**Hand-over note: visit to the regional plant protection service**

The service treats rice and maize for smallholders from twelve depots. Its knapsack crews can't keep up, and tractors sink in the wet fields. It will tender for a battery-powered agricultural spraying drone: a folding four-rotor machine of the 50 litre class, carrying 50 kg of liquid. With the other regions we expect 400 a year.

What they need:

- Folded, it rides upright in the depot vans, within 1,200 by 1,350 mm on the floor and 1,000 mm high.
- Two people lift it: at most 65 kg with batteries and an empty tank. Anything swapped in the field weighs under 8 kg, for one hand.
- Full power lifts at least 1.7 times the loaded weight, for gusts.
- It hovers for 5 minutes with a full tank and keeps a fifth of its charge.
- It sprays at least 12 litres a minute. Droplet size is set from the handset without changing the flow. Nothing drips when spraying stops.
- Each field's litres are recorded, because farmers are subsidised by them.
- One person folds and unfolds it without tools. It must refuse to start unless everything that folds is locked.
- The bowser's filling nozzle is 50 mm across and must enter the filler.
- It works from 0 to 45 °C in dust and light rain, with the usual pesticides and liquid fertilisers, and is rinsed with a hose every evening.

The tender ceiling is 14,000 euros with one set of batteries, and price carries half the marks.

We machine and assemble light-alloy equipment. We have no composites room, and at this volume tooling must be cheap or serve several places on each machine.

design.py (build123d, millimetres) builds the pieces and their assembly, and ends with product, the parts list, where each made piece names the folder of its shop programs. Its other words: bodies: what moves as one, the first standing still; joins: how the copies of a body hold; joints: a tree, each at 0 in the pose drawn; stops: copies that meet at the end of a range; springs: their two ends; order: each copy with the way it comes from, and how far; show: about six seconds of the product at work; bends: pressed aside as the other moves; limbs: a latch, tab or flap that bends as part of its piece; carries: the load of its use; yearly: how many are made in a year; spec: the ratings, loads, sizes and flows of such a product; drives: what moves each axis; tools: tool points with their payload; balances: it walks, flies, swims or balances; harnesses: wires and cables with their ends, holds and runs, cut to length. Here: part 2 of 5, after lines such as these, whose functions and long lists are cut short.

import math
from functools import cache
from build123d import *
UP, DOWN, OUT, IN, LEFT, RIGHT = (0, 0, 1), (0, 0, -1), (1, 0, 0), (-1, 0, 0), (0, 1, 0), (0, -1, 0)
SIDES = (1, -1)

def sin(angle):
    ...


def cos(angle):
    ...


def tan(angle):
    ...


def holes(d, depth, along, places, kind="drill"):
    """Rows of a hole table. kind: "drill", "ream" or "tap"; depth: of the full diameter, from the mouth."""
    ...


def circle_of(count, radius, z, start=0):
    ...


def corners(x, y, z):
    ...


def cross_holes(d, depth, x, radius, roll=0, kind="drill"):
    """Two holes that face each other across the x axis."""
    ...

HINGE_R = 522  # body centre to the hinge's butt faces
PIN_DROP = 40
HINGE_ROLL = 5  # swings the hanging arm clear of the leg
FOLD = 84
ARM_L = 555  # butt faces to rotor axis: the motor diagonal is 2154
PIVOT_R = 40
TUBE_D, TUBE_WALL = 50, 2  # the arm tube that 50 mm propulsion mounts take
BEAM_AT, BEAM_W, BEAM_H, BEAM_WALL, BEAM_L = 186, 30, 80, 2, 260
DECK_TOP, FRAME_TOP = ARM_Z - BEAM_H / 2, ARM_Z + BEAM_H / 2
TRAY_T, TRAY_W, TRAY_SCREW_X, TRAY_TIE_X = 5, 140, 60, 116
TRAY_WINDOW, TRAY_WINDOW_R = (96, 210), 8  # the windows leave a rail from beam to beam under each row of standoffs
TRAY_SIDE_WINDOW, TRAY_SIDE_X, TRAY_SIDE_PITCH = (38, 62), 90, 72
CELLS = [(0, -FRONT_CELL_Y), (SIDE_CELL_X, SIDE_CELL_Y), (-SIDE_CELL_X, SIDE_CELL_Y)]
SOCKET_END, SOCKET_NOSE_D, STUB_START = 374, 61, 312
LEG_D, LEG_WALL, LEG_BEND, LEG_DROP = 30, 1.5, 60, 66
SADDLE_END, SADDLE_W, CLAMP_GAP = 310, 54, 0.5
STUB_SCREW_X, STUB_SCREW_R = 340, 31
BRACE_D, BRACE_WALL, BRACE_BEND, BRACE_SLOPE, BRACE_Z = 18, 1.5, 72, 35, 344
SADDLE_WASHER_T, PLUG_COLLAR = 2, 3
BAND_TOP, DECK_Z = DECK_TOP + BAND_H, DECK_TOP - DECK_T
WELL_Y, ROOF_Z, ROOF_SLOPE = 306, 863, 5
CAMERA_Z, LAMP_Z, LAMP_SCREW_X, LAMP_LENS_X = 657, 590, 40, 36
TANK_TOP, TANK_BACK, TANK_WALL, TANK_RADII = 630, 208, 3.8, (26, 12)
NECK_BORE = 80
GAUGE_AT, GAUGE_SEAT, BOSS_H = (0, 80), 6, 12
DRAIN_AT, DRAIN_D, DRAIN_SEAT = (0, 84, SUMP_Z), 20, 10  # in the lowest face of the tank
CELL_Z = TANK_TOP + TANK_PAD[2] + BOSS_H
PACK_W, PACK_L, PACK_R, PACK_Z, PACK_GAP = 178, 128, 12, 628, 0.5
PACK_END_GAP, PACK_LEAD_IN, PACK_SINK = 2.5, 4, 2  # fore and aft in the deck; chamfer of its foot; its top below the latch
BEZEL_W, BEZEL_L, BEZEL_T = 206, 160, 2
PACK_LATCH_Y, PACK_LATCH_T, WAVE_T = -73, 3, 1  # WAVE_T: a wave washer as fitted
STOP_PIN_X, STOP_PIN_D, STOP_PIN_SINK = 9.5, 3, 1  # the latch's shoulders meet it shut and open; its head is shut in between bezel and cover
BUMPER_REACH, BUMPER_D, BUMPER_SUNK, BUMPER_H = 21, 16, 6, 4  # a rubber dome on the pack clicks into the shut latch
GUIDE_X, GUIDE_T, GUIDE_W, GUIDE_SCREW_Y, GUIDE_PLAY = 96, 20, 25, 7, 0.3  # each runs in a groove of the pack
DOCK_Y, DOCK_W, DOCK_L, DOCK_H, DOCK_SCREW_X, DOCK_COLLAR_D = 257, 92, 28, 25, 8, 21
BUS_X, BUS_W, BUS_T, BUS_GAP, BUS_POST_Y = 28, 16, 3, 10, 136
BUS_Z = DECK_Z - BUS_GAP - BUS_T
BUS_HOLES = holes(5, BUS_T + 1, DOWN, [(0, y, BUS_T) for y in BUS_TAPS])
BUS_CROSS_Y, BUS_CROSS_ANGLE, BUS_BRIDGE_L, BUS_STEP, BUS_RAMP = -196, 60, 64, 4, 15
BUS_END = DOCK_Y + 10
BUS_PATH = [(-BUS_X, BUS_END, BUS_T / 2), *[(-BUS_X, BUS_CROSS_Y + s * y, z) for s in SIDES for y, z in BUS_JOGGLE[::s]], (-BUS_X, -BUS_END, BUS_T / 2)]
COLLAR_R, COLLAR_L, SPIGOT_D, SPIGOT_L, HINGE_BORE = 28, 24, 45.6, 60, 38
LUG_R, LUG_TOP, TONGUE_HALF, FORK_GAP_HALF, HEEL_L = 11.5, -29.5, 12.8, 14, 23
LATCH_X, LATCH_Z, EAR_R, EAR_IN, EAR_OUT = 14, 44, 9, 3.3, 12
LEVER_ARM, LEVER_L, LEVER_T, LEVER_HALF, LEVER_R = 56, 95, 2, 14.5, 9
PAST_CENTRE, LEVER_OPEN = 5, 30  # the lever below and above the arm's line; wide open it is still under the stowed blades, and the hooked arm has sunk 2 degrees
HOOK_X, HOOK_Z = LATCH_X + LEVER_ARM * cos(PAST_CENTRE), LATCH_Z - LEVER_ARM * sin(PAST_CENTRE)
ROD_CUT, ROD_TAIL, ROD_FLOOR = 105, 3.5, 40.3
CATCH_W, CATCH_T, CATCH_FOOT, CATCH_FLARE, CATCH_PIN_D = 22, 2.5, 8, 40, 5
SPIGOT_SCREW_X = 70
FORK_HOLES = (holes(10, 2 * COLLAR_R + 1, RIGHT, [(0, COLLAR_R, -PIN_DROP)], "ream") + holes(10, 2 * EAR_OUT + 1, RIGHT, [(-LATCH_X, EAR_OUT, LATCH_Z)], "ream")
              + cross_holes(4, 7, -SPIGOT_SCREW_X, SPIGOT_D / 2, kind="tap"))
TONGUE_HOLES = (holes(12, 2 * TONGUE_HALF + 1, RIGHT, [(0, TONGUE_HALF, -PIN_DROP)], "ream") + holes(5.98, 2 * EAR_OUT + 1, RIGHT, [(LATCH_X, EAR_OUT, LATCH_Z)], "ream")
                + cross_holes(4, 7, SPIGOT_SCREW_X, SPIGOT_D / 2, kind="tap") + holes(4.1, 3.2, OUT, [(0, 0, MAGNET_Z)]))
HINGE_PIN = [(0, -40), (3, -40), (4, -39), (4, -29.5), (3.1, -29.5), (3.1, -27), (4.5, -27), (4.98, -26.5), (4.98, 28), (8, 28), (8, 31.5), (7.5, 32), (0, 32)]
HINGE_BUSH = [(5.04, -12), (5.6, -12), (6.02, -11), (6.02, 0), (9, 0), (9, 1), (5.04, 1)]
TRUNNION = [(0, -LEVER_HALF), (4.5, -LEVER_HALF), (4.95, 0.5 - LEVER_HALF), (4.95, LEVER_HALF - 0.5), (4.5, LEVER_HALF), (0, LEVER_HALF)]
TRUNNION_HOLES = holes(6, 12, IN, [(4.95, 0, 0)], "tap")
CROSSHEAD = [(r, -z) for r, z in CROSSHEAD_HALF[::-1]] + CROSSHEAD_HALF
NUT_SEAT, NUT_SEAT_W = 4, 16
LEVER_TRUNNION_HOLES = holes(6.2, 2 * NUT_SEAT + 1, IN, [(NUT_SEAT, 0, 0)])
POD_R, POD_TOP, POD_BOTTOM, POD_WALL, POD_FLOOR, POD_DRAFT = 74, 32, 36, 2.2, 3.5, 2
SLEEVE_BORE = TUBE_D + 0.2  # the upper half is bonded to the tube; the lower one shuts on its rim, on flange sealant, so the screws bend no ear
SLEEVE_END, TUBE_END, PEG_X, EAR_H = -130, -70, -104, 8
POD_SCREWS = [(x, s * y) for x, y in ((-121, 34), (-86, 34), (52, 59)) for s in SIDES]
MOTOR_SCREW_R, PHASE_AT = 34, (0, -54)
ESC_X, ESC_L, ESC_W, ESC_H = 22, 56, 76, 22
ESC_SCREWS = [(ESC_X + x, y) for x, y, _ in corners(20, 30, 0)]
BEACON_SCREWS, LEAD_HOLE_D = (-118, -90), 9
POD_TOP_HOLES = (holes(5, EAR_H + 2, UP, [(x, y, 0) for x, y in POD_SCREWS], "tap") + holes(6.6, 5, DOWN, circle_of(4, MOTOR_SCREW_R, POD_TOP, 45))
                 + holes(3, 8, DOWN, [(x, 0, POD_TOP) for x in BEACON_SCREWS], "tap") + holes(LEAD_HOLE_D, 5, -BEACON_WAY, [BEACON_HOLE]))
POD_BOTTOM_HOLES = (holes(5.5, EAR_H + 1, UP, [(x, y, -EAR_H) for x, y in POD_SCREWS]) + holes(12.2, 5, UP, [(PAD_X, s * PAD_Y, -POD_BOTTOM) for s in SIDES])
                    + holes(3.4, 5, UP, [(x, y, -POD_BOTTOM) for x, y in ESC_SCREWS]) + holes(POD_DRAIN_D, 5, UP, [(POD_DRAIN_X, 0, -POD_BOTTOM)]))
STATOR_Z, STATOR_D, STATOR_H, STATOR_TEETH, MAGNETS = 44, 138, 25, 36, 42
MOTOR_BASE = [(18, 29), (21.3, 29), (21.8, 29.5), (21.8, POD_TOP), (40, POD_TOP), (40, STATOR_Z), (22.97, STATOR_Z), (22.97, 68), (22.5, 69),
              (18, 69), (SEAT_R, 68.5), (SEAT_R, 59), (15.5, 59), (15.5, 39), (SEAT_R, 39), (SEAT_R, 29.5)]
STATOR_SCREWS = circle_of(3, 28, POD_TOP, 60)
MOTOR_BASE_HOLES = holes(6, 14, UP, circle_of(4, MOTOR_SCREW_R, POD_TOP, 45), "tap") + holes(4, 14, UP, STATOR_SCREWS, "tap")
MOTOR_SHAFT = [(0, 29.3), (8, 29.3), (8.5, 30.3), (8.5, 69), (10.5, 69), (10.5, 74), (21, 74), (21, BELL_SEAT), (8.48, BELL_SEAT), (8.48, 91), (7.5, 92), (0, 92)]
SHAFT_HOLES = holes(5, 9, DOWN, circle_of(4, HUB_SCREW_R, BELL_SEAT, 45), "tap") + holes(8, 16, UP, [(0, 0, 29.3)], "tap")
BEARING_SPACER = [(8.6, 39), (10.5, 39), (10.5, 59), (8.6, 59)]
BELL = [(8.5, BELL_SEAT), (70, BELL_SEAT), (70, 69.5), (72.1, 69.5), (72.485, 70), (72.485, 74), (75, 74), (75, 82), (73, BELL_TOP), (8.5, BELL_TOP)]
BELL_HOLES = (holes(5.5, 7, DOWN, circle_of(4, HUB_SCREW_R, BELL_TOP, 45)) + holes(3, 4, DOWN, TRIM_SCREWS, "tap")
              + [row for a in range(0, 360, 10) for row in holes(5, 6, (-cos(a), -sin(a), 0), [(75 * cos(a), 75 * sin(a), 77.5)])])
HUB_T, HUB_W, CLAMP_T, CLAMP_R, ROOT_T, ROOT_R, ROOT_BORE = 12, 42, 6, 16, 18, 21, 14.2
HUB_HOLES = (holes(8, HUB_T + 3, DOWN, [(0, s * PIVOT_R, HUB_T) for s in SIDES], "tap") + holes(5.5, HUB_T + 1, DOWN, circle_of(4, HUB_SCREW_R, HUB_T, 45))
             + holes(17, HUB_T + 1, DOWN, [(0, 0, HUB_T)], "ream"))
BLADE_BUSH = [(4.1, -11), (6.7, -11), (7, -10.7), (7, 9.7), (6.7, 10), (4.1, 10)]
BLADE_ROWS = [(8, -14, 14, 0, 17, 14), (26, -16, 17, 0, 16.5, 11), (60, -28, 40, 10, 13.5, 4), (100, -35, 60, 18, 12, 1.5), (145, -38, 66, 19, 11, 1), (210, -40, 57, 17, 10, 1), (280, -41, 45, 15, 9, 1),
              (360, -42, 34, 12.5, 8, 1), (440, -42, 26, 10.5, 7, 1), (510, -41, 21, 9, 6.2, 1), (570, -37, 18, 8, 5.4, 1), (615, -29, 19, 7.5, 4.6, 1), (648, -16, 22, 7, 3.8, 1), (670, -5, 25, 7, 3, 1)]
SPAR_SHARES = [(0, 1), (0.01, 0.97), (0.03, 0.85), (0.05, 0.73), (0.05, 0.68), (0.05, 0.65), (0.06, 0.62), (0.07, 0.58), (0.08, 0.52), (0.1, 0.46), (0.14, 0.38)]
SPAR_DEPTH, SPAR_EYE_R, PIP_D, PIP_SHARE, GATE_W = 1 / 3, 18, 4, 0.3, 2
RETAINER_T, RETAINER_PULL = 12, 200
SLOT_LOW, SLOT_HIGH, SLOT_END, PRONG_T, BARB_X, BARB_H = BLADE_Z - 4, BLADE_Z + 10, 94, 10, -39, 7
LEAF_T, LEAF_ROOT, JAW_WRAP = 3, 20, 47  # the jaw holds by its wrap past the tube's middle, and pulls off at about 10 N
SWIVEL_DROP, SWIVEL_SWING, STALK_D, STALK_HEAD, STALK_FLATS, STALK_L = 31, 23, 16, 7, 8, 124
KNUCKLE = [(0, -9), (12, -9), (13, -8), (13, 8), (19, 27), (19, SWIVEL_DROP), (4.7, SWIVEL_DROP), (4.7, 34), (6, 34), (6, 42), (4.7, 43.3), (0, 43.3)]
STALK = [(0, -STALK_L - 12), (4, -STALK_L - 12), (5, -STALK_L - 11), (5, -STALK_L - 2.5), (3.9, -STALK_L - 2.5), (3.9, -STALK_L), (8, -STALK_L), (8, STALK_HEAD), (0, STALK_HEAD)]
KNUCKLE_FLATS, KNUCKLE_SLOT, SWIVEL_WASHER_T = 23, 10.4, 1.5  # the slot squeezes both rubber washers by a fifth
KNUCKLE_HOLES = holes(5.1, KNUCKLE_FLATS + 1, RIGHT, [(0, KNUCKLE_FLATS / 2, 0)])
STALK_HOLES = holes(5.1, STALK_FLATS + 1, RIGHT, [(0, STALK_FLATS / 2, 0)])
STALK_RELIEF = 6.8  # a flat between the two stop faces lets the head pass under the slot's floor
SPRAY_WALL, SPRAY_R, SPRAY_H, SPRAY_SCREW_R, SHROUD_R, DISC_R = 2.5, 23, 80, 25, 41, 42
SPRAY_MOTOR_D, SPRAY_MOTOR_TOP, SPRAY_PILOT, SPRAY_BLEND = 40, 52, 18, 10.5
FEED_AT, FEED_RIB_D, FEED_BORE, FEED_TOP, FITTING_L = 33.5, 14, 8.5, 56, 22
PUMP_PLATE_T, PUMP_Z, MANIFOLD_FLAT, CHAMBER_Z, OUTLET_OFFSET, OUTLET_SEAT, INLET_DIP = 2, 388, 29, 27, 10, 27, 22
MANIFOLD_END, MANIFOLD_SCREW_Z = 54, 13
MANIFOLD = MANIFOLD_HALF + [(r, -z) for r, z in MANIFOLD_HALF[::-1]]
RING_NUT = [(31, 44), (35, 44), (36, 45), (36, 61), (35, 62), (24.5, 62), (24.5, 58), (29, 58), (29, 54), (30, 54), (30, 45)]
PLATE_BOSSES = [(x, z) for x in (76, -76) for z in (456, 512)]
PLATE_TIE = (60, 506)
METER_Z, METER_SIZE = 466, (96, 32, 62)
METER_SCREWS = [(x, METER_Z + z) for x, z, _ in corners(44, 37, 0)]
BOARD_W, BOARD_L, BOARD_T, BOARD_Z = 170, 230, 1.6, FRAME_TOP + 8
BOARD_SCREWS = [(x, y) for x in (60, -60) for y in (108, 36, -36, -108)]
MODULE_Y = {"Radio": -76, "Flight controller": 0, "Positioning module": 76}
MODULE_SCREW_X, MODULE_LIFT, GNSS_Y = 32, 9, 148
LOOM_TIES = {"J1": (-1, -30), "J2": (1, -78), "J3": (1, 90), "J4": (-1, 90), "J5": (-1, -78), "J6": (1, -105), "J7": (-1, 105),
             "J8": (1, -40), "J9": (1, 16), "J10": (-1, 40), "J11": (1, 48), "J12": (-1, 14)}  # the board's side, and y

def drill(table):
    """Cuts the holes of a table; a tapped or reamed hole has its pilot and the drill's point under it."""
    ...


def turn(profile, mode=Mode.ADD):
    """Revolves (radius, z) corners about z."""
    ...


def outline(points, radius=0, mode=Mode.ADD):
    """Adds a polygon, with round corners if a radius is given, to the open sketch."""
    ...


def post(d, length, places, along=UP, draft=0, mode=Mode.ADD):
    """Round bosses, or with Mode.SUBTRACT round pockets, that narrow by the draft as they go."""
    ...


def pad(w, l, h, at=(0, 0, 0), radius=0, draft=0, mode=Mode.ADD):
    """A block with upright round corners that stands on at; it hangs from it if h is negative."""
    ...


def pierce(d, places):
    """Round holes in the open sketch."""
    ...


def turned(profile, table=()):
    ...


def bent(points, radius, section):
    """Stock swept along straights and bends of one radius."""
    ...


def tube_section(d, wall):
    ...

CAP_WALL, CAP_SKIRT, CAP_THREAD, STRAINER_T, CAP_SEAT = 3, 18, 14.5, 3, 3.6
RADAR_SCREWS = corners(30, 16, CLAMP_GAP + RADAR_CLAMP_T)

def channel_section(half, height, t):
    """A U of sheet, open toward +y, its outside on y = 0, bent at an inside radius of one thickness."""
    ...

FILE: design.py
def busbar_outline(stretch=0):
    """From above; or the flat, in which each of the two joggles is longer by the stretch."""
    run, mitre, cross = BUS_X / tan(BUS_CROSS_ANGLE), BUS_W / 2 * tan(BUS_CROSS_ANGLE / 2), BUS_CROSS_Y - stretch
    middle = [(0, BUS_END, 0), (0, cross + run, mitre), (-2 * BUS_X, cross - run, mitre), (-2 * BUS_X, -BUS_END - 2 * stretch, 0)]
    with BuildSketch() as plan:
        outline([(x + s * BUS_W / 2, y - s * slant) for s in SIDES for x, y, slant in middle[::s]], 3)
        pierce(6.6, [(0, DOCK_Y), (-2 * BUS_X, -DOCK_Y - 2 * stretch)])
        pierce(4.5, [(0, s * BUS_POST_Y) for s in SIDES])
    return plan.sketch


def make_busbar():
    with BuildSketch() as sheet:
        Rectangle(4 * BUS_X, BUS_T)
    with BuildPart() as bar:
        add(bent(BUS_PATH, 1.5 * BUS_T, sheet.sketch))
        extrude(busbar_outline(), BUS_STEP + BUS_T, mode=Mode.INTERSECT)
        drill(BUS_HOLES)
    return bar.part


GNSS_SCREWS = [(x, s * GNSS_Y) for s in SIDES for x in (14, -14)]


def make_tray():
    with BuildPart() as tray:
        with BuildSketch():
            RectangleRounded(TRAY_W, 2 * BEAM_AT + BEAM_W, 10)
            RectangleRounded(2 * TRAY_TIE_X + 12, BOARD_L, 6)
            with Locations(*[(side * TRAY_TIE_X, y) for side, y in LOOM_TIES.values()]), GridLocations(1, 8, 1, 2):  # bridges for cable ties
                Rectangle(5, 3, mode=Mode.SUBTRACT)
            RectangleRounded(*TRAY_WINDOW, TRAY_WINDOW_R, mode=Mode.SUBTRACT)
            with GridLocations(2 * TRAY_SIDE_X, TRAY_SIDE_PITCH, 2, 3):
                RectangleRounded(*TRAY_SIDE_WINDOW, TRAY_WINDOW_R, mode=Mode.SUBTRACT)
            pierce(4.5, corners(TRAY_SCREW_X, BEAM_AT, 0))
            pierce(4.2, BOARD_SCREWS)
            pierce(3.4, GNSS_SCREWS)
            pierce(12, CELLS[:1])  # lets the front load cell's screw out
        extrude(amount=TRAY_T)
    return tray.part


MODULE_SCREWS = [(s * MODULE_SCREW_X, y) for y in MODULE_Y.values() for s in SIDES]


def make_main_board():
    with BuildPart() as board:
        with BuildSketch():
            Rectangle(BOARD_W, BOARD_L)
            pierce(3.2, BOARD_SCREWS + MODULE_SCREWS)
        extrude(amount=BOARD_T)
    return board.part


# ======== Arms
STUB_SPAN, ARM_SPAN = (STUB_START, HINGE_R - COLLAR_L), (COLLAR_L, ARM_L + TUBE_END)


def stub_holes(hand):
    return cross_holes(6.2, 4, STUB_SCREW_X, TUBE_D / 2) + cross_holes(4.2, 4, HINGE_R - SPIGOT_SCREW_X, TUBE_D / 2, hand * HINGE_ROLL)


def arm_holes(hand):
    return cross_holes(4.2, 4, SPIGOT_SCREW_X, TUBE_D / 2) + cross_holes(6.5, 4, ARM_L + PEG_X, TUBE_D / 2, 90 - hand * HINGE_ROLL)


def arm_tube(span, table):
    with BuildPart() as tube:
        extrude(Plane.YZ.offset(span[0]) * tube_section(TUBE_D, TUBE_WALL), span[1] - span[0])
        drill(table)
    return tube.part


def make_stub_ccw():
    return arm_tube(STUB_SPAN, stub_holes(1))


def make_stub_cw():
    return arm_tube(STUB_SPAN, stub_holes(-1))


def make_arm_tube_ccw():
    return arm_tube(ARM_SPAN, arm_holes(1))


def make_arm_tube_cw():
    return arm_tube(ARM_SPAN, arm_holes(-1))


def hinge_section(fork):
    """The extrusion of a hinge half: collar, the latch's two ears above, and the fork or the tongue below."""
    low = -PIN_DROP - (LUG_R if fork else HEEL_L) - 1
    with BuildSketch() as section:
        Circle(COLLAR_R)
        outline([(-COLLAR_R, 0), (COLLAR_R, 0), (COLLAR_R, -COLLAR_R), (-COLLAR_R, -COLLAR_R)])
        for a, b in ((FORK_GAP_HALF, COLLAR_R), (-COLLAR_R, -FORK_GAP_HALF)) if fork else ((-TONGUE_HALF, TONGUE_HALF),):
            outline([(a, -COLLAR_R), (b, -COLLAR_R), (b, low), (a, low)])
        for s in SIDES:
            outline([(s * EAR_IN, 20), (s * EAR_OUT, 20), (s * EAR_OUT, LATCH_Z + EAR_R + 1), (s * EAR_IN, LATCH_Z + EAR_R + 1)])
        if fork:
            outline([(-EAR_IN, 20), (EAR_IN, 20), (EAR_IN, ROD_FLOOR), (-EAR_IN, ROD_FLOOR)])
        fillet([v for v in section.vertices() if 20 < v.Y < COLLAR_R], 1)
        Circle(HINGE_BORE / 2, mode=Mode.SUBTRACT)
    return section.sketch


def hinge_side(fork):
    """A hinge half from the side, drawn with its collar toward +x. The tongue's heel is the stop of the hanging arm."""
    with BuildSketch() as side:
        outline([(0, -COLLAR_R), (COLLAR_L, -COLLAR_R), (COLLAR_L, COLLAR_R), (LATCH_X + EAR_R * cos(15), LATCH_Z + EAR_R * sin(15)), (LATCH_X - EAR_R * cos(15), LATCH_Z + EAR_R * sin(15)), (0, COLLAR_R)])
        with Locations((LATCH_X, LATCH_Z)):
            Circle(EAR_R)
        with Locations((0, -PIN_DROP)):
            Circle(LUG_R)
        if fork:
            outline([(0, -COLLAR_R), (0, -PIN_DROP), (LUG_R * sin(52), -PIN_DROP - LUG_R * cos(52)), (COLLAR_L, -COLLAR_R)])
        else:
            rise = PIN_DROP - COLLAR_R
            heel = [(x * cos(FOLD) - z * sin(FOLD), x * sin(FOLD) + z * cos(FOLD) - PIN_DROP) for x, z in ((3, 11), (0, rise), (-HEEL_L, rise))]
            outline([(0, -COLLAR_R), (0, -PIN_DROP), *heel, (0, heel[2][1]), (COLLAR_L, -COLLAR_R)])
        outline([(0, LUG_TOP), (-10, LUG_TOP), (-10, 0), (0, 0)], mode=Mode.SUBTRACT)
    return side.sketch


def hinge_half(fork):
    way = -1 if fork else 1
    with BuildPart() as half:
        extrude(Plane.YZ * hinge_section(fork), 30, both=True)
        extrude(Plane((0, 0, 0), x_dir=(way, 0, 0), z_dir=(0, -way, 0)) * hinge_side(fork), 30, both=True, mode=Mode.INTERSECT)
        extrude(Plane.YZ.offset(way * COLLAR_L) * tube_section(SPIGOT_D, (SPIGOT_D - HINGE_BORE) / 2), way * SPIGOT_L)
        chamfer(half.edges().group_by(Axis.X)[0 if fork else -1], 1)
        post(HINGE_BORE + 2, 1.5, [(0, 0, 0)], (way, 0, 0), 45, Mode.SUBTRACT)  # the loom bends over this edge
        drill(FORK_HOLES if fork else TONGUE_HOLES)
    return half.part


def make_hinge_fork():
    return hinge_half(True)


def make_hinge_tongue():
    return hinge_half(False)


def make_hinge_pin():
    return turned(HINGE_PIN)


def make_hinge_bush():
    return turned(HINGE_BUSH)


def make_trunnion():
    return turned(TRUNNION, TRUNNION_HOLES)


def make_lever_trunnion():
    """The crosshead: it slides on the latch rod between a nut and the disc springs, and either end fits the eye of the safety catch."""
    with BuildPart() as trunnion:
        turn(CROSSHEAD)
        for s in SIDES:
            pad(4, 12, NUT_SEAT_W, (s * (NUT_SEAT + 2), 0, -NUT_SEAT_W / 2), mode=Mode.SUBTRACT)
        drill(LEVER_TRUNNION_HOLES)
    return trunnion.part


LEVER_WEB_START, HOOK_LIP, LEVER_MAGNET = 78, 3.8, (73, -9)
LEVER_HOLES = holes(6.1, 2 * LEVER_HALF + 1, RIGHT, [(0, LEVER_HALF, 0)], "ream")


def lever_cheek():
    """One cheek of the latch lever, up to where its bend begins. Shut, its foot stands on the tube; open, its heel on the tongue's collar."""
    def land(angle, radius, ends):
        drop = LATCH_Z - math.sqrt(radius ** 2 - (LEVER_HALF - LEVER_T) ** 2)
        return [(x * cos(angle) - drop * sin(angle), -x * sin(angle) - drop * cos(angle)) for x in ends]

    bend, lip = LEVER_R - 2 * LEVER_T, LEVER_ARM - HOOK_LIP
    with BuildSketch() as cheek:
        outline([(-4, 7), *land(LEVER_OPEN, COLLAR_R, (-12, -1)), (10, -7), (LEVER_ARM - 11, -8.5), (LEVER_ARM - 9, -13), *land(-PAST_CENTRE, TUBE_D / 2, (64, 80)), (LEVER_L, -1),
                 (LEVER_L, bend), (LEVER_WEB_START, bend), (LEVER_WEB_START, bend - 1), (LEVER_ARM + 11, bend - 1), (LEVER_ARM + 6, -5.2), (LEVER_ARM, -5), (lip, 0), (lip, 7)])
        fillet([v for v in cheek.vertices() if v.Y > bend or v.Y < -8], 2)
        pierce(10, [(LEVER_ARM, 0)])
    return cheek.sketch


def make_latch_lever():
    """A finger goes under the web at its tip, which stands 17 above the tube."""
    with BuildPart() as lever:
        with BuildSketch(Plane.YZ.offset(LEVER_WEB_START)):
            with Locations((0, LEVER_R)):
                add(channel_section(LEVER_HALF, LEVER_R, LEVER_T), rotation=180)
        extrude(amount=LEVER_L - LEVER_WEB_START)
        for y in (LEVER_HALF, LEVER_T - LEVER_HALF):
            extrude(Plane.XZ.offset(-y) * lever_cheek(), LEVER_T)
        drill(LEVER_HOLES)
    return lever.part


def make_safety_catch():
    """A leaf on the side of the arm. The crosshead wedges it aside and snaps into its eye."""
    face, neck = TUBE_D / 2, HOOK_Z + CATCH_PIN_D + 1
    tip = (face + 13 * sin(CATCH_FLARE), neck + 13 * cos(CATCH_FLARE))
    with BuildPart() as catch:
        with BuildSketch(Plane.YZ):
            outline([(face - 3, -CATCH_FOOT), (face + CATCH_T + 1.5, -CATCH_FOOT), (face + CATCH_T + 1.5, CATCH_FOOT - 3), (face + CATCH_T, CATCH_FOOT), (face + CATCH_T, neck - CATCH_T * tan(CATCH_FLARE / 2)),
                     (tip[0] + CATCH_T * cos(CATCH_FLARE), tip[1] - CATCH_T * sin(CATCH_FLARE)), tip, (face, neck), (face, CATCH_FOOT + 2), (face - 3, CATCH_FOOT - 2)], 1)
            Circle(TUBE_D / 2, mode=Mode.SUBTRACT)
        extrude(amount=CATCH_W / 2, both=True)
        post(4.3, 10, [(0, face - 4, 0)], LEFT, mode=Mode.SUBTRACT)
        with BuildSketch(Plane.XZ):
            with Locations((0, HOOK_Z)):
                SlotOverall(CATCH_PIN_D + 3, CATCH_PIN_D + 1)
        extrude(amount=-face - CATCH_T, mode=Mode.SUBTRACT)
    return catch.part


def pod_room(height):
    with BuildPart() as room:
        post(2 * (POD_R - POD_WALL), height - POD_FLOOR, [(0, 0, 0)], draft=POD_DRAFT)
        fillet(room.edges().sort_by(Axis.Z)[-1], 3)
        post(SLEEVE_BORE, 110, [(SLEEVE_END - 30, 0, 0)], OUT)
    return room.part


def pod_half(height):
    """What both halves of the motor mount share: a round cup, a half sleeve with a peg for the tube, and six ears."""
    with BuildPart() as cup:
        post(2 * POD_R, height, [(0, 0, 0)], draft=POD_DRAFT)
        fillet(cup.edges().sort_by(Axis.Z)[-1], 6)
    with BuildPart() as half:
        add(cup.part)
        post(TUBE_D + 7, 75, [(SLEEVE_END - 1, 0, 0)], OUT)
        pad(80, 72, 4, (SLEEVE_END + 34, 0, 0), 4, POD_DRAFT)
        split(bisect_by=Plane((SLEEVE_END, 0, 0), z_dir=(cos(0.7), 0, -sin(0.7))), keep=Keep.TOP)
        post(13, EAR_H, [(x, y, 0) for x, y in POD_SCREWS], draft=POD_DRAFT)
        add(pod_room(height), mode=Mode.SUBTRACT)
        post(6.2, 3, [(PEG_X, 0, TUBE_D / 2 + 1)], DOWN, 4)
        split(bisect_by=Plane.XY, keep=Keep.TOP)
    return half.part


POD_TOP_WINDOWS = [(44, (0, 0)), (22, PHASE_AT)]  # motor spigot, phase leads


def pod_top_casting():
    with BuildPart() as top:
        add(pod_half(POD_TOP))
        pad(62, 12, POD_TOP - 26, (SLEEVE_END + 35, 0, 26), 3, POD_DRAFT)  # spine, and seat of the beacon
        for d, (x, y) in POD_TOP_WINDOWS:
            post(d + 0.4, POD_FLOOR, [(x, y, POD_TOP)], DOWN, 3, Mode.SUBTRACT)
    return top.part


def make_mount_top():
    with BuildPart() as top:
        add(pod_top_casting())
        drill(POD_TOP_HOLES)
    return top.part


POD_SLOT = (32, 42, -41)  # length, width, x: the way out for hose and lead


def pod_bottom_casting():
    with BuildPart() as bottom:
        add(pod_half(POD_BOTTOM))
        for y in range(-21, 22, 7):  # cooling fins under the controller
            pad(56, 2.8, 6, (ESC_X + 2, y, POD_BOTTOM), 1.2, 3)
        pad(*POD_SLOT[:2], -POD_FLOOR, (POD_SLOT[2], 0, POD_BOTTOM), 9, 3, Mode.SUBTRACT)
        mirror(about=Plane.XY, mode=Mode.REPLACE)
    return bottom.part


def make_mount_bottom():
    with BuildPart() as bottom:
        add(pod_bottom_casting())
        drill(POD_BOTTOM_HOLES)
    return bottom.part


# ======== Motors and rotors
def make_motor_base():
    return turned(MOTOR_BASE, MOTOR_BASE_HOLES)


def make_motor_shaft():
    return turned(MOTOR_SHAFT, SHAFT_HOLES)


def make_bearing_spacer():
    return turned(BEARING_SPACER)


def make_motor_bell():
    return turned(BELL, BELL_HOLES)


def hub_outline():
    with BuildSketch() as plan:
        SlotCenterToCenter(2 * PIVOT_R - 8, HUB_W, rotation=90)
    return plan.sketch


def make_rotor_hub():
    with BuildPart() as hub:
        extrude(hub_outline(), HUB_T)
        drill(HUB_HOLES)
    return hub.part


def make_blade_clamp():
    with BuildPart() as clamp:
        with BuildSketch() as plan:
            Rectangle(22, 2 * PIVOT_R)
            with Locations((0, PIVOT_R), (0, -PIVOT_R)):
                Circle(CLAMP_R)
            fillet([v for v in plan.vertices() if abs(v.Y) < PIVOT_R - 1], 12)
            pierce(8.4, [(0, PIVOT_R), (0, -PIVOT_R)])
        extrude(amount=CLAMP_T)
    return clamp.part


def make_blade_bush():
    return turned(BLADE_BUSH)


def camber_point(row, share, side=0):
    """A point of a blade section, a share of the chord behind the leading edge: on the mean line, or the upper (1) or lower (-1) face."""
    x, lead, trail, pitch, thick, edge = row
    y = lead + share * (trail - lead)
    half = edge / 2 + (thick - edge) * 1.54 * math.sqrt(abs(share * (1 - share) ** 3))
    return Vector(x, y, -y * tan(pitch) + 0.12 * (trail - lead) * share * (1 - share) * min(pitch / 7, 1) + side * half)


def blade_section(row, start=0, end=1, depth=1):
    steps = (0, 0.04, 0.12, 0.28, 0.52, 0.78, 1)
    upper, lower = ([camber_point(row, start + step * (end - start), side * depth) for step in steps] for side in SIDES)
    faces = [Edge.make_spline(points, parameters=[step ** 0.7 for step in steps]) for points in (upper, lower)]
    bulge = [0.3 * (upper[i].Z - lower[i].Z) / (row[2] - row[1]) for i in (0, -1)]
    nose, tail = camber_point(row, start - bulge[0]), camber_point(row, end + bulge[1])
    return Wire([faces[0], Edge.make_three_point_arc(upper[-1], tail, lower[-1]), faces[1], Edge.make_three_point_arc(lower[0], nose, upper[0])])

def blade_eye(radius, thick):
    turn([(ROOT_BORE / 2, -thick / 2), (radius - 0.2, -thick / 2), (radius, 0), (radius - 0.2, thick / 2), (ROOT_BORE / 2, thick / 2)])


def spar_pips(mode):
    """In the blade's mould the spar lies on these, its eye on the core pin; the melt enters high and holds it down. They end flush with the blade's lower face."""
    post(PIP_D, 10, [camber_point(row, PIP_SHARE) for row in BLADE_ROWS[6:len(SPAR_SHARES) - 1]], DOWN, mode=mode)


def gate_stump():
    """The room that the spar's clipped gate takes."""
    return Solid.make_cylinder(0.75 * GATE_W, 1, Plane.YZ.offset(-SPAR_EYE_R - 0.3))


@cache
def whole_blade():
    """Lies along +x from its pivot, with the leading edge toward -y. Eye and shank are solid: at 2620 rpm they carry 8.6 kN."""
    with BuildPart() as blade:
        add(Solid.make_loft([blade_section(row) for row in BLADE_ROWS]))
        blade_eye(ROOT_R, ROOT_T)
    return blade.part


@cache
def spar_web():
    with BuildPart() as web:
        add(Solid.make_loft([blade_section(row, *shares, SPAR_DEPTH) for row, shares in zip(BLADE_ROWS, SPAR_SHARES)]))
        blade_eye(SPAR_EYE_R, ROOT_T * SPAR_DEPTH)
    return web.part


@cache
def make_blade_spar_cw():
    with BuildPart() as spar:
        spar_pips(Mode.ADD)
        add(whole_blade(), mode=Mode.INTERSECT)
        add(spar_web())
    return spar.part


@cache
def make_blade_cw():
    with BuildPart() as blade:
        add(whole_blade())
        add(spar_web(), mode=Mode.SUBTRACT)
        spar_pips(Mode.SUBTRACT)
        add(gate_stump(), mode=Mode.SUBTRACT)
    return blade.part


def other_hand(part):
    with BuildPart() as mirrored:
        add(part)
        mirror(about=Plane.XZ, mode=Mode.REPLACE)
    return mirrored.part


def make_blade_spar_ccw():
    return other_hand(make_blade_spar_cw())


def make_blade_ccw():
    return other_hand(make_blade_cw())


def make_blade_retainer():
    """A comb, pushed on from the side: its jaw snaps round the arm, its slot takes both blades, and the sprung barb of the outer prong drops behind them."""
    mouth, back, r, top, leaf = -68, SLOT_END + 16, TUBE_D / 2, SLOT_HIGH + PRONG_T, SLOT_HIGH + LEAF_T
    barb = [(mouth, SLOT_HIGH + 3), (BARB_X - 5, SLOT_HIGH - BARB_H), (BARB_X, SLOT_HIGH - BARB_H), (BARB_X, SLOT_HIGH)]
    with BuildPart() as retainer:
        with BuildSketch():
            outline([*barb, (SLOT_END, SLOT_HIGH), (SLOT_END, SLOT_LOW), (BARB_X - 9, SLOT_LOW), (mouth, SLOT_LOW - 5), (mouth, SLOT_LOW - PRONG_T), (SLOT_END, SLOT_LOW - PRONG_T), (SLOT_END, 44),
                     (18, 15), (24, 0), (back, 32), (back, top), (LEAF_ROOT + 20, top), (LEAF_ROOT + 2, leaf), (BARB_X, leaf), (BARB_X - 10, top), (mouth, top)], 1.5)
            Circle(r + LEAF_T)
            Circle(r, mode=Mode.SUBTRACT)
            outline([(0, 0), (0, r), (-8, r), (-8, r + 4), (-40, r + 4), (-40, -30), (-r * sin(JAW_WRAP), -r * cos(JAW_WRAP))], mode=Mode.SUBTRACT)
        extrude(amount=RETAINER_T / 2, both=True)
    return retainer.part


# ======== Atomizers
def make_atomizer_knuckle():
    """A cone with a fork; the slot's floor stops the stalk, whose head has one face for upright and one for stowed."""
    with BuildPart() as knuckle:
        turn(KNUCKLE)
        pad(50, KNUCKLE_SLOT, -20, (0, 0, STALK_HEAD), mode=Mode.SUBTRACT)
        for s in SIDES:
            pad(50, 10, -20, (0, s * (KNUCKLE_FLATS / 2 + 5), STALK_HEAD), mode=Mode.SUBTRACT)
        drill(KNUCKLE_HOLES)
    return knuckle.part


STALK_SHOULDER = -14.5


def make_atomizer_stalk():
    with BuildPart() as stalk:
        turn(STALK)
        for s in SIDES:
            pad(20, 10, 30, (0, s * (STALK_FLATS / 2 + 5), STALK_SHOULDER), mode=Mode.SUBTRACT)
        split(bisect_by=Plane.XY.rotated((0, SWIVEL_SWING, 0)).offset(STALK_HEAD), keep=Keep.BOTTOM)
        split(bisect_by=Plane.XY.rotated((0, SWIVEL_SWING / 2, 0)).offset(STALK_RELIEF), keep=Keep.BOTTOM)
        drill(STALK_HOLES)
    return stalk.part


LID_T, LID_SCREWS, LID_LEAD = 3, circle_of(3, SPRAY_SCREW_R, 0, 60), (-15, 0)
SHAFT_FLAT_L, SPRAY_SHAFT, PUMP_SHAFT = 7, 8, 5
SPRAY_MOTOR_SCREWS = [(0, s * 12.5) for s in SIDES]
CUP_SCREWS, CUP_BOSS_H = circle_of(3, SHROUD_R - 5, 0, 30), 9.5
SPRAY_CUP = [(SPRAY_PILOT / 2, 0), (SHROUD_R, 0), (SHROUD_R, FEED_TOP), (31, FEED_TOP), (31, SPRAY_H), (20.5, SPRAY_H), (20.5, SPRAY_MOTOR_TOP + 2), (SPRAY_MOTOR_D / 2 + 0.05, SPRAY_MOTOR_TOP),
             (SPRAY_MOTOR_D / 2 + 0.05, SPRAY_WALL), (SPRAY_PILOT / 2, SPRAY_WALL)]
SPRAY_HOLES = (holes(FEED_BORE, FEED_TOP - 12, UP, [(FEED_AT, 0, 0)]) + holes(10, 10, DOWN, [(FEED_AT, 0, FEED_TOP)], "tap") + holes(3, 8, DOWN, [(x, y, SPRAY_H) for x, y, _ in LID_SCREWS], "tap")
               + holes(3.4, SPRAY_WALL, UP, [(x, y, 0) for x, y in SPRAY_MOTOR_SCREWS] + CUP_SCREWS))


def housing_outline(feed_rib=False):
    """The cup from above: a rib for each lid screw and, lower down, one for the feed bore."""
    with BuildSketch() as plan:
        Circle(SPRAY_R)
        with Locations(*LID_SCREWS):
            Circle(4)
        if feed_rib:
            with Locations((FEED_AT / 2, 0)):
                SlotCenterToCenter(FEED_AT, FEED_RIB_D)
        fillet([v for v in plan.vertices() if abs(math.hypot(v.X, v.Y) - SPRAY_R) < 0.01 and abs(v.Y) > 1], SPRAY_BLEND)
    return plan.sketch


def make_atomizer_lid():
    with BuildPart() as lid:
        with BuildSketch():
            add(housing_outline())
            pierce(3.4, LID_SCREWS)
            pierce(10.2, [(0, 0)])
            pierce(LEAD_HOLE_D, [LID_LEAD])
        extrude(amount=LID_T)
    return lid.part


def make_atomizer_housing():
    """A metal cup, standing on its flange (z = 0). The motor lies in its bore on heat paste; the downwash and the liquid in the feed rib carry off the motor's 75 W."""
    with BuildPart() as ribbed:
        post(2 * SHROUD_R, SPRAY_WALL, [(0, 0, 0)])
        extrude(housing_outline(feed_rib=True), FEED_TOP)
        extrude(housing_outline(), SPRAY_H)
    with BuildPart() as housing:
        turn(SPRAY_CUP)
        add(ribbed.part, mode=Mode.INTERSECT)
        drill(SPRAY_HOLES)
    return housing.part


FEED_CUP = [(SHROUD_R, 0), (SHROUD_R - 0.2, -6), (12.5, -10), (12.5, -8), (SHROUD_R - 2.2, -4.2), (SHROUD_R - 2, 0)]
DISC_Z, DISC_VANES = -17, 24


def make_feed_cup():
    """Screwed under the housing's flange; it leads the liquid from the feed bore to the middle of the disc."""
    with BuildPart() as cup:
        turn(FEED_CUP)
        post(6.8, CUP_BOSS_H, CUP_SCREWS, DOWN, 1)
        post(2.4, CUP_BOSS_H - 2, CUP_SCREWS, DOWN, 0.5, Mode.SUBTRACT)
    return cup.part


def shaft_bore(d, z, length):
    """A bore for a motor shaft whose flat lies 0.4 d from the axis."""
    with BuildSketch(Plane.XY.offset(z)) as bore:
        Circle(d / 2)
        with Locations((0.4 * d + 1, 0)):
            Rectangle(2, d, mode=Mode.SUBTRACT)
    return extrude(bore.sketch, length, mode=Mode.PRIVATE)


def make_spray_disc():
    with BuildPart() as disc:
        turn([(0, 0), (DISC_R, 0), (DISC_R - 0.1, 2), (6.4, 2), (6.2, 9), (0, 9)])
        with BuildSketch(Plane.XY.offset(2)):
            with PolarLocations(DISC_R - 13, DISC_VANES):
                Rectangle(24, 1.4)
        extrude(amount=3.5, taper=2)
        add(shaft_bore(SPRAY_SHAFT, 2, SHAFT_FLAT_L), mode=Mode.SUBTRACT)
        post(3.2, 2, [(0, 0, 0)], mode=Mode.SUBTRACT)
    return disc.part


# ======== Pump set
INLET_WAY = Vector(-sin(INLET_DIP), -cos(INLET_DIP), 0)
MANIFOLD_HOLES = (holes(4, 9, LEFT, [(10, -MANIFOLD_FLAT, s * MANIFOLD_SCREW_Z) for s in SIDES], "tap")
                  + holes(12, 16, IN, [(OUTLET_SEAT, -OUTLET_OFFSET, s * CHAMBER_Z) for s in SIDES], "ream"))
INLET_SEAT, INLET_SPOT_D = 26, 22
INLET_HOLES = holes(16, 16, -INLET_WAY, [INLET_WAY * INLET_SEAT], "tap")


def make_pump_manifold():
    """Both pump chambers and the suction between them; x is up, -y toward the tank."""
    with BuildPart() as manifold:
        turn(MANIFOLD)
        pad(60, 10, 76, (0, -MANIFOLD_FLAT - 5, -38), mode=Mode.SUBTRACT)
        post(16, 10, [(OUTLET_SEAT, -OUTLET_OFFSET, s * CHAMBER_Z) for s in SIDES], OUT, mode=Mode.SUBTRACT)
        post(INLET_SPOT_D, 10, [INLET_WAY * INLET_SEAT], INLET_WAY, mode=Mode.SUBTRACT)
        drill(MANIFOLD_HOLES + INLET_HOLES)
    return manifold.part


NUT_FLUTES, NUT_FLUTE_D, NUT_FLUTE_R, NUT_FLUTE_L = 12, 10, 39, 12


def make_ring_nut():
    with BuildPart() as nut:
        turn(RING_NUT)
        post(NUT_FLUTE_D, 20, circle_of(NUT_FLUTES, NUT_FLUTE_R, RING_NUT[4][1] - NUT_FLUTE_L), mode=Mode.SUBTRACT)
    return nut.part


def make_impeller():
    """Open, with six straight vanes, so that it serves both ways of turning."""
    with BuildPart() as impeller:
        turn([(0, 0), (20, 0), (19.9, 2), (5.2, 2), (5, 9), (0, 9)])
        with BuildSketch(Plane.XY.offset(2)):
            with PolarLocations(13.5, 6):
                Rectangle(12, 2)
        extrude(amount=10, taper=1.5)
        add(shaft_bore(PUMP_SHAFT, 0, SHAFT_FLAT_L), mode=Mode.SUBTRACT)
        post(3.2, 2, [(0, 0, SHAFT_FLAT_L)], mode=Mode.SUBTRACT)
    return impeller.part


PLATE_SCREWS = [(row["at"][2], PUMP_Z + row["at"][0]) for row in MANIFOLD_HOLES[:2]]


def make_pump_plate():
    with BuildPart() as plate:
        with BuildSketch():
            outline([(s * x, z) for s in SIDES for x, z in [(34, PUMP_Z + 3.5), (34, 412), (56, 418), (90, 442), (90, 524)][::s]], 5)
            with Locations((0, METER_Z + 8)):
                RectangleRounded(56, 60, 10, mode=Mode.SUBTRACT)
            with Locations(PLATE_TIE), GridLocations(8, 1, 2, 1):  # a bridge for cable ties
                Rectangle(3, 5, mode=Mode.SUBTRACT)
            pierce(6.6, PLATE_BOSSES)
            pierce(5.4, METER_SCREWS)
            pierce(4.5, PLATE_SCREWS)
        extrude(amount=PUMP_PLATE_T)
    return plate.part


def make_pack_latch():
    with BuildPart() as latch:
        with BuildSketch() as plan:
            outline([(-12, STOP_PIN_D / 2), (12, STOP_PIN_D / 2), (13, 30), (-13, 30)])
            fillet(plan.vertices().group_by(Axis.Y)[-1], 5)
            fillet(plan.vertices().group_by(Axis.Y)[0], 1.5)
            Circle(7)
            pierce(6.3, [(0, 0)])
            pierce(BUMPER_D / 2, [(0, BUMPER_REACH)])
        extrude(amount=PACK_LATCH_T)
    return latch.part


# ======== Standard parts
def hexagon(flats, z, height, mode=Mode.ADD):
    with BuildSketch(Plane.XY.offset(z)) as plan:
        RegularPolygon(flats / 2, 6, major_radius=False)
    extrude(plan.sketch, height, mode=mode)


@cache
def cap_screw(d, length):
    head, key = {3: (5.5, 2.5), 4: (7, 3), 5: (8.5, 4), 6: (10, 5), 8: (13, 6)}[d]
    with BuildPart() as screw:
        turn([(0, -length), (d / 2 - 0.4, -length), (d / 2, 0.4 - length), (d / 2, 0), (head / 2, 0), (head / 2, 0.9 * d), (0.45 * head, d), (0, d)])
        hexagon(key, d, -0.55 * d, Mode.SUBTRACT)
    return screw.part


@cache
def button_screw(d, length):
    head, key = {3: (5.7, 2), 4: (7.6, 2.5), 5: (9.5, 3), 6: (10.5, 4), 8: (14, 5)}[d]
    high = 0.55 * d
    with BuildPart() as screw:
        turn([(0, -length), (d / 2 - 0.4, -length), (d / 2, 0.4 - length), (d / 2, 0), (head / 2, 0), (head / 2, 0.15 * high), (0.45 * head, 0.5 * high), (0.65 * key, high), (0, high)])
        hexagon(key, high, -0.6 * high, Mode.SUBTRACT)
    return screw.part


@cache
def tapping_screw(d, length):
    with BuildPart() as screw:
        turn([(0, -length), (0.1 * d, -length), (d / 2, 0.8 * d - length), (d / 2, 0), (0.95 * d, 0), (0.95 * d, 0.48 * d), (0.62 * d, 0.83 * d), (0, 0.83 * d)])
        hexagon(0.7 * d, 0.83 * d, -0.45 * d, Mode.SUBTRACT)
    return screw.part


@cache
def nut(d, high, collar=0):
    flats = {4: 7, 5: 8, 6: 10, 8: 13, 10: 16, 12: 18}[d]
    with BuildPart() as piece:
        hexagon(flats, 0, high)
        if collar:
            post(0.93 * flats, collar, [(0, 0, high)], draft=15)
        post(d, high + collar, [(0, 0, 0)], mode=Mode.SUBTRACT)
    return piece.part


@cache
def ring(bore, outside, high):
    return turned([(bore / 2, 0), (outside / 2, 0), (outside / 2, high), (bore / 2, high)])


def o_ring(bore, cord):
    with BuildPart() as seal:
        Torus((bore + cord) / 2, cord / 2)
    return seal.part


def spacer(length):
    with BuildPart() as piece:
        hexagon(7, 0, length)
        post(4, 12, [(0, 0, 0), (0, 0, length - 12)], mode=Mode.SUBTRACT)
    return piece.part


def make_saddle_washer():
    with BuildPart() as washer:
        turn([(3.3, -3), (9, -3), (9, SADDLE_WASHER_T), (3.3, SADDLE_WASHER_T)])
        post(LEG_D, 40, [(0, -20, -LEG_D / 2)], LEFT, mode=Mode.SUBTRACT)
    return washer.part


def make_inlet_barb():
    with BuildPart() as barb:
        hexagon(18, 3, 5)
        turn([(0, -12), (8, -12), (8, 1.15), (10, 1.15), (10, 0), (10.8, 0), (10.8, 3), (8, 3), (8, 18), (8.8, 18), (7.6, 26), (0, 26)])
        post(12, 40, [(0, 0, -13)], mode=Mode.SUBTRACT)
    return barb.part


def make_slot_grommet(skin=0):
    l, w, x = POD_SLOT
    with BuildPart() as edging:
        pad(l, w, POD_FLOOR, (x, 0, -POD_BOTTOM), 9, 3)
        pad(l - 3, w - 3, POD_FLOOR, (x, 0, skin - POD_BOTTOM), 7.5, mode=Mode.SUBTRACT)
    return edging.part


def make_suction_hose():
    return bent(SUCTION_PATH, 140, tube_section(21, 2.5))


# ======== Bought units
def make_stator():
    """A wound 138 x 25 stack on its spoked carrier."""
    with BuildPart() as stator:
        with BuildSketch(Plane.XY.offset(STATOR_Z)):
            Circle(STATOR_D / 2)
            Circle(23, mode=Mode.SUBTRACT)
            pierce(20, circle_of(9, 36.5, 0))
            pierce(4.5, STATOR_SCREWS)
            with PolarLocations(61, STATOR_TEETH, 5):
                Rectangle(18, 2, mode=Mode.SUBTRACT)
        extrude(amount=STATOR_H)
    return stator.part


def make_winding():
    with BuildPart() as winding:
        turn([(49, 0), (53, 0), (53, 2), (49, 2)])
        with BuildSketch():
            with PolarLocations(59, STATOR_TEETH):
                RectangleRounded(15, 8, 2.5)
        extrude(amount=4)
    return winding.part


def make_magnet_ring():
    with BuildPart() as rotor:
        turn([(72.5, 36), (75, 36), (75, 74), (72.5, 74)])
        with BuildSketch(Plane.XY.offset(STATOR_Z)):
            with PolarLocations(71.2, MAGNETS):
                Rectangle(3.2, 8.5)
        extrude(amount=STATOR_H)
    return rotor.part


ESC_Z = POD_FLOOR - POD_BOTTOM
ESC_TOP = ESC_Z + ESC_H
ESC_SUPPLY, ESC_PHASES, BULLET_Z = [(14, 26), (14, 14)], [(x, -4) for x in (16, 28, 40)], ESC_TOP + 6
ESC_FACE = ESC_X - ESC_L / 2 - 2
ESC_SOCKETS = {"lever": (ESC_FACE, -24, ESC_TOP - 5), "signal": (ESC_FACE, -10, ESC_TOP - 5), "disc": (ESC_FACE, 12, ESC_Z + 9), "beacon": (ESC_FACE, 27, ESC_TOP - 4)}


def make_controller():
    """Every lead is plugged: supply and phases into the sealed bullet sockets on top, the rest into those on the face toward the arm."""
    with BuildPart() as case:
        pad(ESC_L, ESC_W, ESC_H, (ESC_X, 0, ESC_Z), 8)
        pad(14, 24, 12, (ESC_SUPPLY[0][0] + 7, 20, ESC_TOP), 1)
        pad(36, 14, 12, (ESC_PHASES[1][0], ESC_PHASES[1][1] + 7, ESC_TOP), 1)
        post(6, 3, ESC_SOCKETS.values(), OUT)
        post(3, 7, [(x, y, ESC_Z) for x, y in ESC_SCREWS], mode=Mode.SUBTRACT)
    return case.part


BEACON_SLOPE = [(-104, 68), (-124, 46)]


def make_beacon():
    with BuildPart() as beacon:
        with BuildSketch(Plane.XZ):
            outline([(-124, POD_TOP), (-80, POD_TOP), (-80, 68), *BEACON_SLOPE], 4)
        extrude(amount=42, both=True)
        post(3.4, 4, [(x, 0, POD_TOP) for x in BEACON_SCREWS], mode=Mode.SUBTRACT)
        post(7, 40, [(x, 0, POD_TOP + 4) for x in BEACON_SCREWS], mode=Mode.SUBTRACT)
    return beacon.part


def make_beacon_lens():
    with BuildPart() as lens:
        pad(24, 34, 3, radius=5, draft=25)
    return lens.part


ANTENNA_LEAN, ANTENNA_CLOCK = 17.5, 79


def make_antenna():
    with BuildPart() as finger:
        turn([(0, -6), (12, -6), (12, -70), (18, -70), (16.5, -120), (13.5, -165), (10.5, -190), (7, -198), (0, -200)])
        pad(36, 38, -36, (0, 0, -38), 7)
    with BuildPart() as antenna:
        turn([(0, 12), (6, 12), (6, 0), (17, 0), (15, -12), (0, -12)])
        add(finger.part.rotate(Axis.Y, -ANTENNA_LEAN))
    return antenna.part


def make_camera():
    with BuildPart() as camera:
        with BuildSketch():
            outline([(24, 0), (12, 13), (-12, 13), (-24, 0), (-12, -13), (12, -13)], 4)
        extrude(amount=6, taper=12)
        turn([(0, -22), (6, -22), (6, 6), (8, 6), (8, 9), (5, 9), (5, 7), (0, 7)])
    return camera.part


def make_lamp():
    with BuildPart() as lamp:
        with BuildSketch():
            outline([(s * x, y) for s in SIDES for x, y in [(53, -21), (56, 8), (46, 22)][::s]], 5)
        extrude(amount=26, taper=2)
        post(19, 3, [(s * LAMP_LENS_X, 2, 23) for s in SIDES], mode=Mode.SUBTRACT)
        pad(40, 24, 1, (0, 0, 25), 3, mode=Mode.SUBTRACT)
        post(4, 10, [(s * LAMP_SCREW_X, 0, 0) for s in SIDES], mode=Mode.SUBTRACT)
        post(10, 6, [(0, 0, 0)], DOWN)
    return lamp.part


def make_radar():
    with BuildPart() as radar:
        pad(96, 44, -24, (0, 0, -CLAMP_GAP), 10)
        fillet(radar.edges().group_by(Axis.Z)[0], 6)
        post(BRACE_D, 100, [(-50, 0, 0)], OUT, mode=Mode.SUBTRACT)
        post(3, 9, [(x, y, 0) for x, y, _ in RADAR_SCREWS], DOWN, mode=Mode.SUBTRACT)
    return radar.part


PIN_ROOT, PIN_D, CONTACT_D, CONTACT_TOP, CONTACT_FOOT = DECK_TOP + DOCK_H + 1.5, 10, 16, DOCK_H - 3, BUS_Z + BUS_T - DECK_TOP
DATA_BLADE = (20, 3, 12)  # CAN, ground and a short presence contact
PACK_TOP = Plane((0, 0, ROOF_Z - PACK_Z), x_dir=OUT, z_dir=(0, sin(ROOF_SLOPE), cos(ROOF_SLOPE))).offset(BEZEL_T - PACK_SINK)
BUMPER_SEAT = PACK_TOP.location * Pos(0, PACK_LATCH_Y + BUMPER_REACH, -BUMPER_SUNK)


def make_pack():
    """Slides down its guides by two flared grooves and stands on two runners; its pins hang in a notch that fits the socket one way round only, and its grip lies sunk in its top."""
    high, half = ROOF_Z - PACK_Z + 10, GUIDE_W / 2 + GUIDE_PLAY
    with BuildPart() as pack:
        pad(PACK_W, PACK_L, high, (0, 0, 6), PACK_R)
        chamfer(pack.edges().group_by(Axis.Z)[0], PACK_LEAD_IN)
        for side in SIDES:
            pad(10, 100, 6, (side * 62, 0, 0), 3)
            with BuildSketch(Plane.YZ.offset(side * (GUIDE_X - GUIDE_T / 2 - GUIDE_PLAY))):
                outline([(s * y, z) for s in SIDES for y, z in [(half + 6, 0), (half, 30), (half, high)][::s]])
            extrude(amount=side * GUIDE_T, mode=Mode.SUBTRACT)
        split(bisect_by=PACK_TOP, keep=Keep.BOTTOM)
        with BuildSketch(PACK_TOP):
            RectangleRounded(110, 76, 10)
        extrude(amount=-26, mode=Mode.SUBTRACT)
        with BuildSketch(PACK_TOP):
            Rectangle(110, 14)
        extrude(amount=-6)
        post(BUMPER_D, BUMPER_SUNK + 1, [BUMPER_SEAT.position], PACK_TOP.z_dir, mode=Mode.SUBTRACT)
        pad(DOCK_W + 6, 2 * DOCK_L + 4, PIN_ROOT - PACK_Z, (0, DOCK_Y - DOCK_L / 2 - WELL_Y, 0), mode=Mode.SUBTRACT)
    return pack.part


def make_pack_bumper():
    with BuildPart() as bumper:
        radius = (BUMPER_D ** 2 / 4 + BUMPER_H ** 2) / (2 * BUMPER_H)
        with Locations((0, 0, BUMPER_SUNK + BUMPER_H - radius)):
            Sphere(radius)
        post(BUMPER_D, BUMPER_SUNK + BUMPER_H + 1, [(0, 0, 0)], mode=Mode.INTERSECT)
    return bumper.part


def make_stop_pin():
    """Its raised grooves grip the drilled hole."""
    r = STOP_PIN_D / 2
    return turned([(0, 0), (r + STOP_PIN_SINK, 0), (r + 0.03, STOP_PIN_SINK - 0.03), (r + 0.03, BEZEL_T - 0.1), (r, BEZEL_T), (r, 5.7), (r - 0.3, 6), (0, 6)])


def make_data_contact():
    with BuildPart() as blade:
        pad(*DATA_BLADE[:2], -DATA_BLADE[2])
        chamfer(blade.edges().group_by(Axis.Z)[0], 1)
    return blade.part


def weep_holes(places):
    post(3, DOCK_L, [(x, 0, 3.5) for x in places], LEFT, mode=Mode.SUBTRACT)


def make_dock():
    """Its collars sheathe both contacts through the deck and down to the busbars."""
    with BuildPart() as dock:
        pad(DOCK_W, DOCK_L, DOCK_H, radius=4)
        post(DOCK_COLLAR_D, -CONTACT_FOOT - 0.5, [(s * BUS_X, 0, 0) for s in SIDES], DOWN)
        post(CONTACT_D, CONTACT_TOP - CONTACT_FOOT, [(s * BUS_X, 0, CONTACT_FOOT) for s in SIDES], mode=Mode.SUBTRACT)
        post(PIN_D + 1, DOCK_H, [(s * BUS_X, 0, 0) for s in SIDES], mode=Mode.SUBTRACT)
        post(4, 10, [(s * DOCK_SCREW_X, 0, 0) for s in SIDES], mode=Mode.SUBTRACT)
        pad(DATA_BLADE[0] + 1, DATA_BLADE[1] + 1, -DATA_BLADE[2], (0, 0, DOCK_H), mode=Mode.SUBTRACT)
        weep_holes([BUS_X, -BUS_X])
    return dock.part


def make_socket_contact():
    """Lies sunk in the socket, out of a finger's reach, and stands on its busbar."""
    with BuildPart() as contact:
        turn([(0, CONTACT_FOOT + 12), (3, CONTACT_FOOT + 12), (3, CONTACT_FOOT), (CONTACT_D / 2, CONTACT_FOOT), (CONTACT_D / 2, CONTACT_TOP), (PIN_D / 2, CONTACT_TOP), (PIN_D / 2, 2.5), (0, 2.5)])
        weep_holes([0])
    return contact.part


def make_pack_pin():
    return turned([(0, -22), (3, -22), (PIN_D / 2 - 0.02, -19), (PIN_D / 2 - 0.02, 0), (0, 0)])


FUSE_TAB, FUSE_L, FUSE_H = 1, 28, 7


def make_supply_fuse():
    with BuildPart() as fuse:
        pad(16, 10, FUSE_TAB, (3, 0, 0), 2)
        pad(FUSE_L - 9, 10, FUSE_H, (FUSE_L / 2 + 4.5, 0, 0), 2)
        post(5.3, FUSE_TAB, [(0, 0, 0)], mode=Mode.SUBTRACT)
    return fuse.part


CELL_R, CELL_H = 16, DECK_Z - CELL_Z


def make_load_cell():
    """Its broad faces take the moments of braking and slosh, so that stud and screw only pull."""
    return turned([(0, -10), (5, -10), (5, 0), (CELL_R, 0), (CELL_R, CELL_H), (3, CELL_H), (3, CELL_H - 12), (0, CELL_H - 12)])


def make_hanger_boss():
    return turned([(0, 0), (19, 0), (19, BOSS_H), (5, BOSS_H), (5, 1.5), (0, 1.5)])


def make_drain_neck():
    r = DRAIN_D / 2
    return turned([(r, -TANK_WALL), (r + 2.4, -TANK_WALL), (r + 2.4, 0), (r + 6, 0), (r + 6, DRAIN_SEAT), (r, DRAIN_SEAT)])


def make_drain_plug():
    r = DRAIN_D / 2
    with BuildPart() as plug:
        turn([(0, -12), (r, -12), (r, 1.55), (r + 2.7, 1.55), (r + 2.7, 0), (r + 5, 0), (r + 5, 4), (0, 4)])
        pad(26, 5, 8, (0, 0, 4), 2)
    return plug.part


def make_tank_boss():
    return turned([(0, 0), (18, 0), (18, 4), (10, 6), (10, BOSS_H), (3, BOSS_H), (3, 1.5), (0, 1.5)])


def make_tank_outlet():
    return turned([(6, -TANK_WALL), (7.9, -TANK_WALL), (7.9, 0), (13, 0), (13, 4), (8, 4), (8, 18), (8.8, 18), (7.6, 26), (6, 26)])


def make_level_gauge():
    with BuildPart() as gauge:
        turn([(0, -285), (7, -285), (7, -282), (11, -282), (11, -256), (4, -256), (4, -8), (12, -8), (12, GAUGE_SEAT + 1.55), (14.7, GAUGE_SEAT + 1.55), (14.7, GAUGE_SEAT),
              (18, GAUGE_SEAT), (18, 11), (11, 11), (11, 28), (0, 28)])
        hexagon(24, 11, 8)
    return gauge.part


def make_gauge_flange():
    return turned([(12, -8), (14.9, -8), (14.9, 0), (20, 0), (20, GAUGE_SEAT), (12, GAUGE_SEAT)])


def make_strainer():
    r = NECK_BORE / 2 - 0.1
    return turned([(0, -70), (r - 8, -70), (r, -6), (r, 0), (r + 8, 0), (r + 8, STRAINER_T), (r - 1, STRAINER_T), (r - 1, -6), (r - 9, -69), (0, -69)])


METER_Y = MANIFOLD_FLAT - OUTLET_OFFSET
METER_FOOT, METER_HEAD = PUMP_Z + OUTLET_SEAT, METER_Z + METER_SIZE[2] / 2 + 16
METER_SEAL_Z, VALVE_L = METER_FOOT - 2, 28
COIL_D, COIL_END, COIL_Z = 22, 37, 15


def make_flow_meter():
    w, l, h = METER_SIZE
    spigot = turned([(0, -2.2), (5.95, -2.2), (5.95, -1), (4.85, -1), (4.85, 1), (5.95, 1), (5.95, 3), (7.8, 3), (7.8, 27), (0, 27)])
    with BuildPart() as meter:
        with BuildSketch(Plane.XZ):
            with Locations((0, METER_Z)):
                RectangleRounded(w, h, 8)
        extrude(amount=-l)
        chamfer(meter.edges().group_by(Axis.Y)[-1], 3)
        with BuildSketch(Plane.XZ):
            with Locations(*[(x, METER_Z) for x, _ in METER_SCREWS[::2]]):
                SlotCenterToCenter(74, 10, rotation=90)
            pierce(4.5, METER_SCREWS)
        extrude(amount=-4)
        for s in SIDES:
            add(Pos(s * CHAMBER_Z, METER_Y, METER_SEAL_Z) * spigot)
            post(20, 18, [(s * CHAMBER_Z, METER_Y, METER_HEAD)], DOWN)
            post(12, 13, [(s * CHAMBER_Z, METER_Y, METER_HEAD)], DOWN, mode=Mode.SUBTRACT)
            post(7, 120, [(s * CHAMBER_Z, METER_Y, METER_FOOT - 5)], mode=Mode.SUBTRACT)
    return meter.part


def make_spray_valve():
    """Shut without current, so the tank cannot siphon. It opens two seconds before its pump starts: the tank's head floods the chamber and drives the air out through the atomizer."""
    with BuildPart() as valve:
        turn([(0, -12), (6, -12), (6, 0), (9, 0), (9, VALVE_L - 1), (8, VALVE_L), (0, VALVE_L)])
        hexagon(19, 0, 3.5)
        post(14, COIL_END, [(0, 0, COIL_Z)], LEFT)
        post(COIL_D, 26, [(0, COIL_END, COIL_Z)], RIGHT)
        post(8, VALVE_L + 12, [(0, 0, -12)], mode=Mode.SUBTRACT)
    return valve.part


def make_hose_fitting():
    with BuildPart() as fitting:
        turn([(0, -8), (5, -8), (5, 0), (8.4, 0), (8.4, 6), (9.5, 7), (9.5, FITTING_L - 3), (7.5, FITTING_L - 3), (7.5, FITTING_L - 1.5), (9.5, FITTING_L - 1.5), (9.5, FITTING_L), (0, FITTING_L)])
        hexagon(17, 0, 6)
        post(7, FITTING_L + 8, [(0, 0, -8)], mode=Mode.SUBTRACT)
    return fitting.part


PUMP_END, IMPELLER_Z, PUMP_SEAL_Z = 112, 34.5, 45


def make_pump_motor():
    return turned([(2.55, 36), (22, 36), (22.95, 37), (22.95, PUMP_SEAL_Z - 1.4), (21.45, PUMP_SEAL_Z - 1.4), (21.45, PUMP_SEAL_Z + 1.4), (22.95, PUMP_SEAL_Z + 1.4), (22.95, MANIFOLD_END),
                   (28.5, MANIFOLD_END), (28.5, 58), (24, 58), (24, PUMP_END - 3), (21, PUMP_END), (0, PUMP_END), (0, 100), (12, 100), (12, 62), (2.55, 62)])
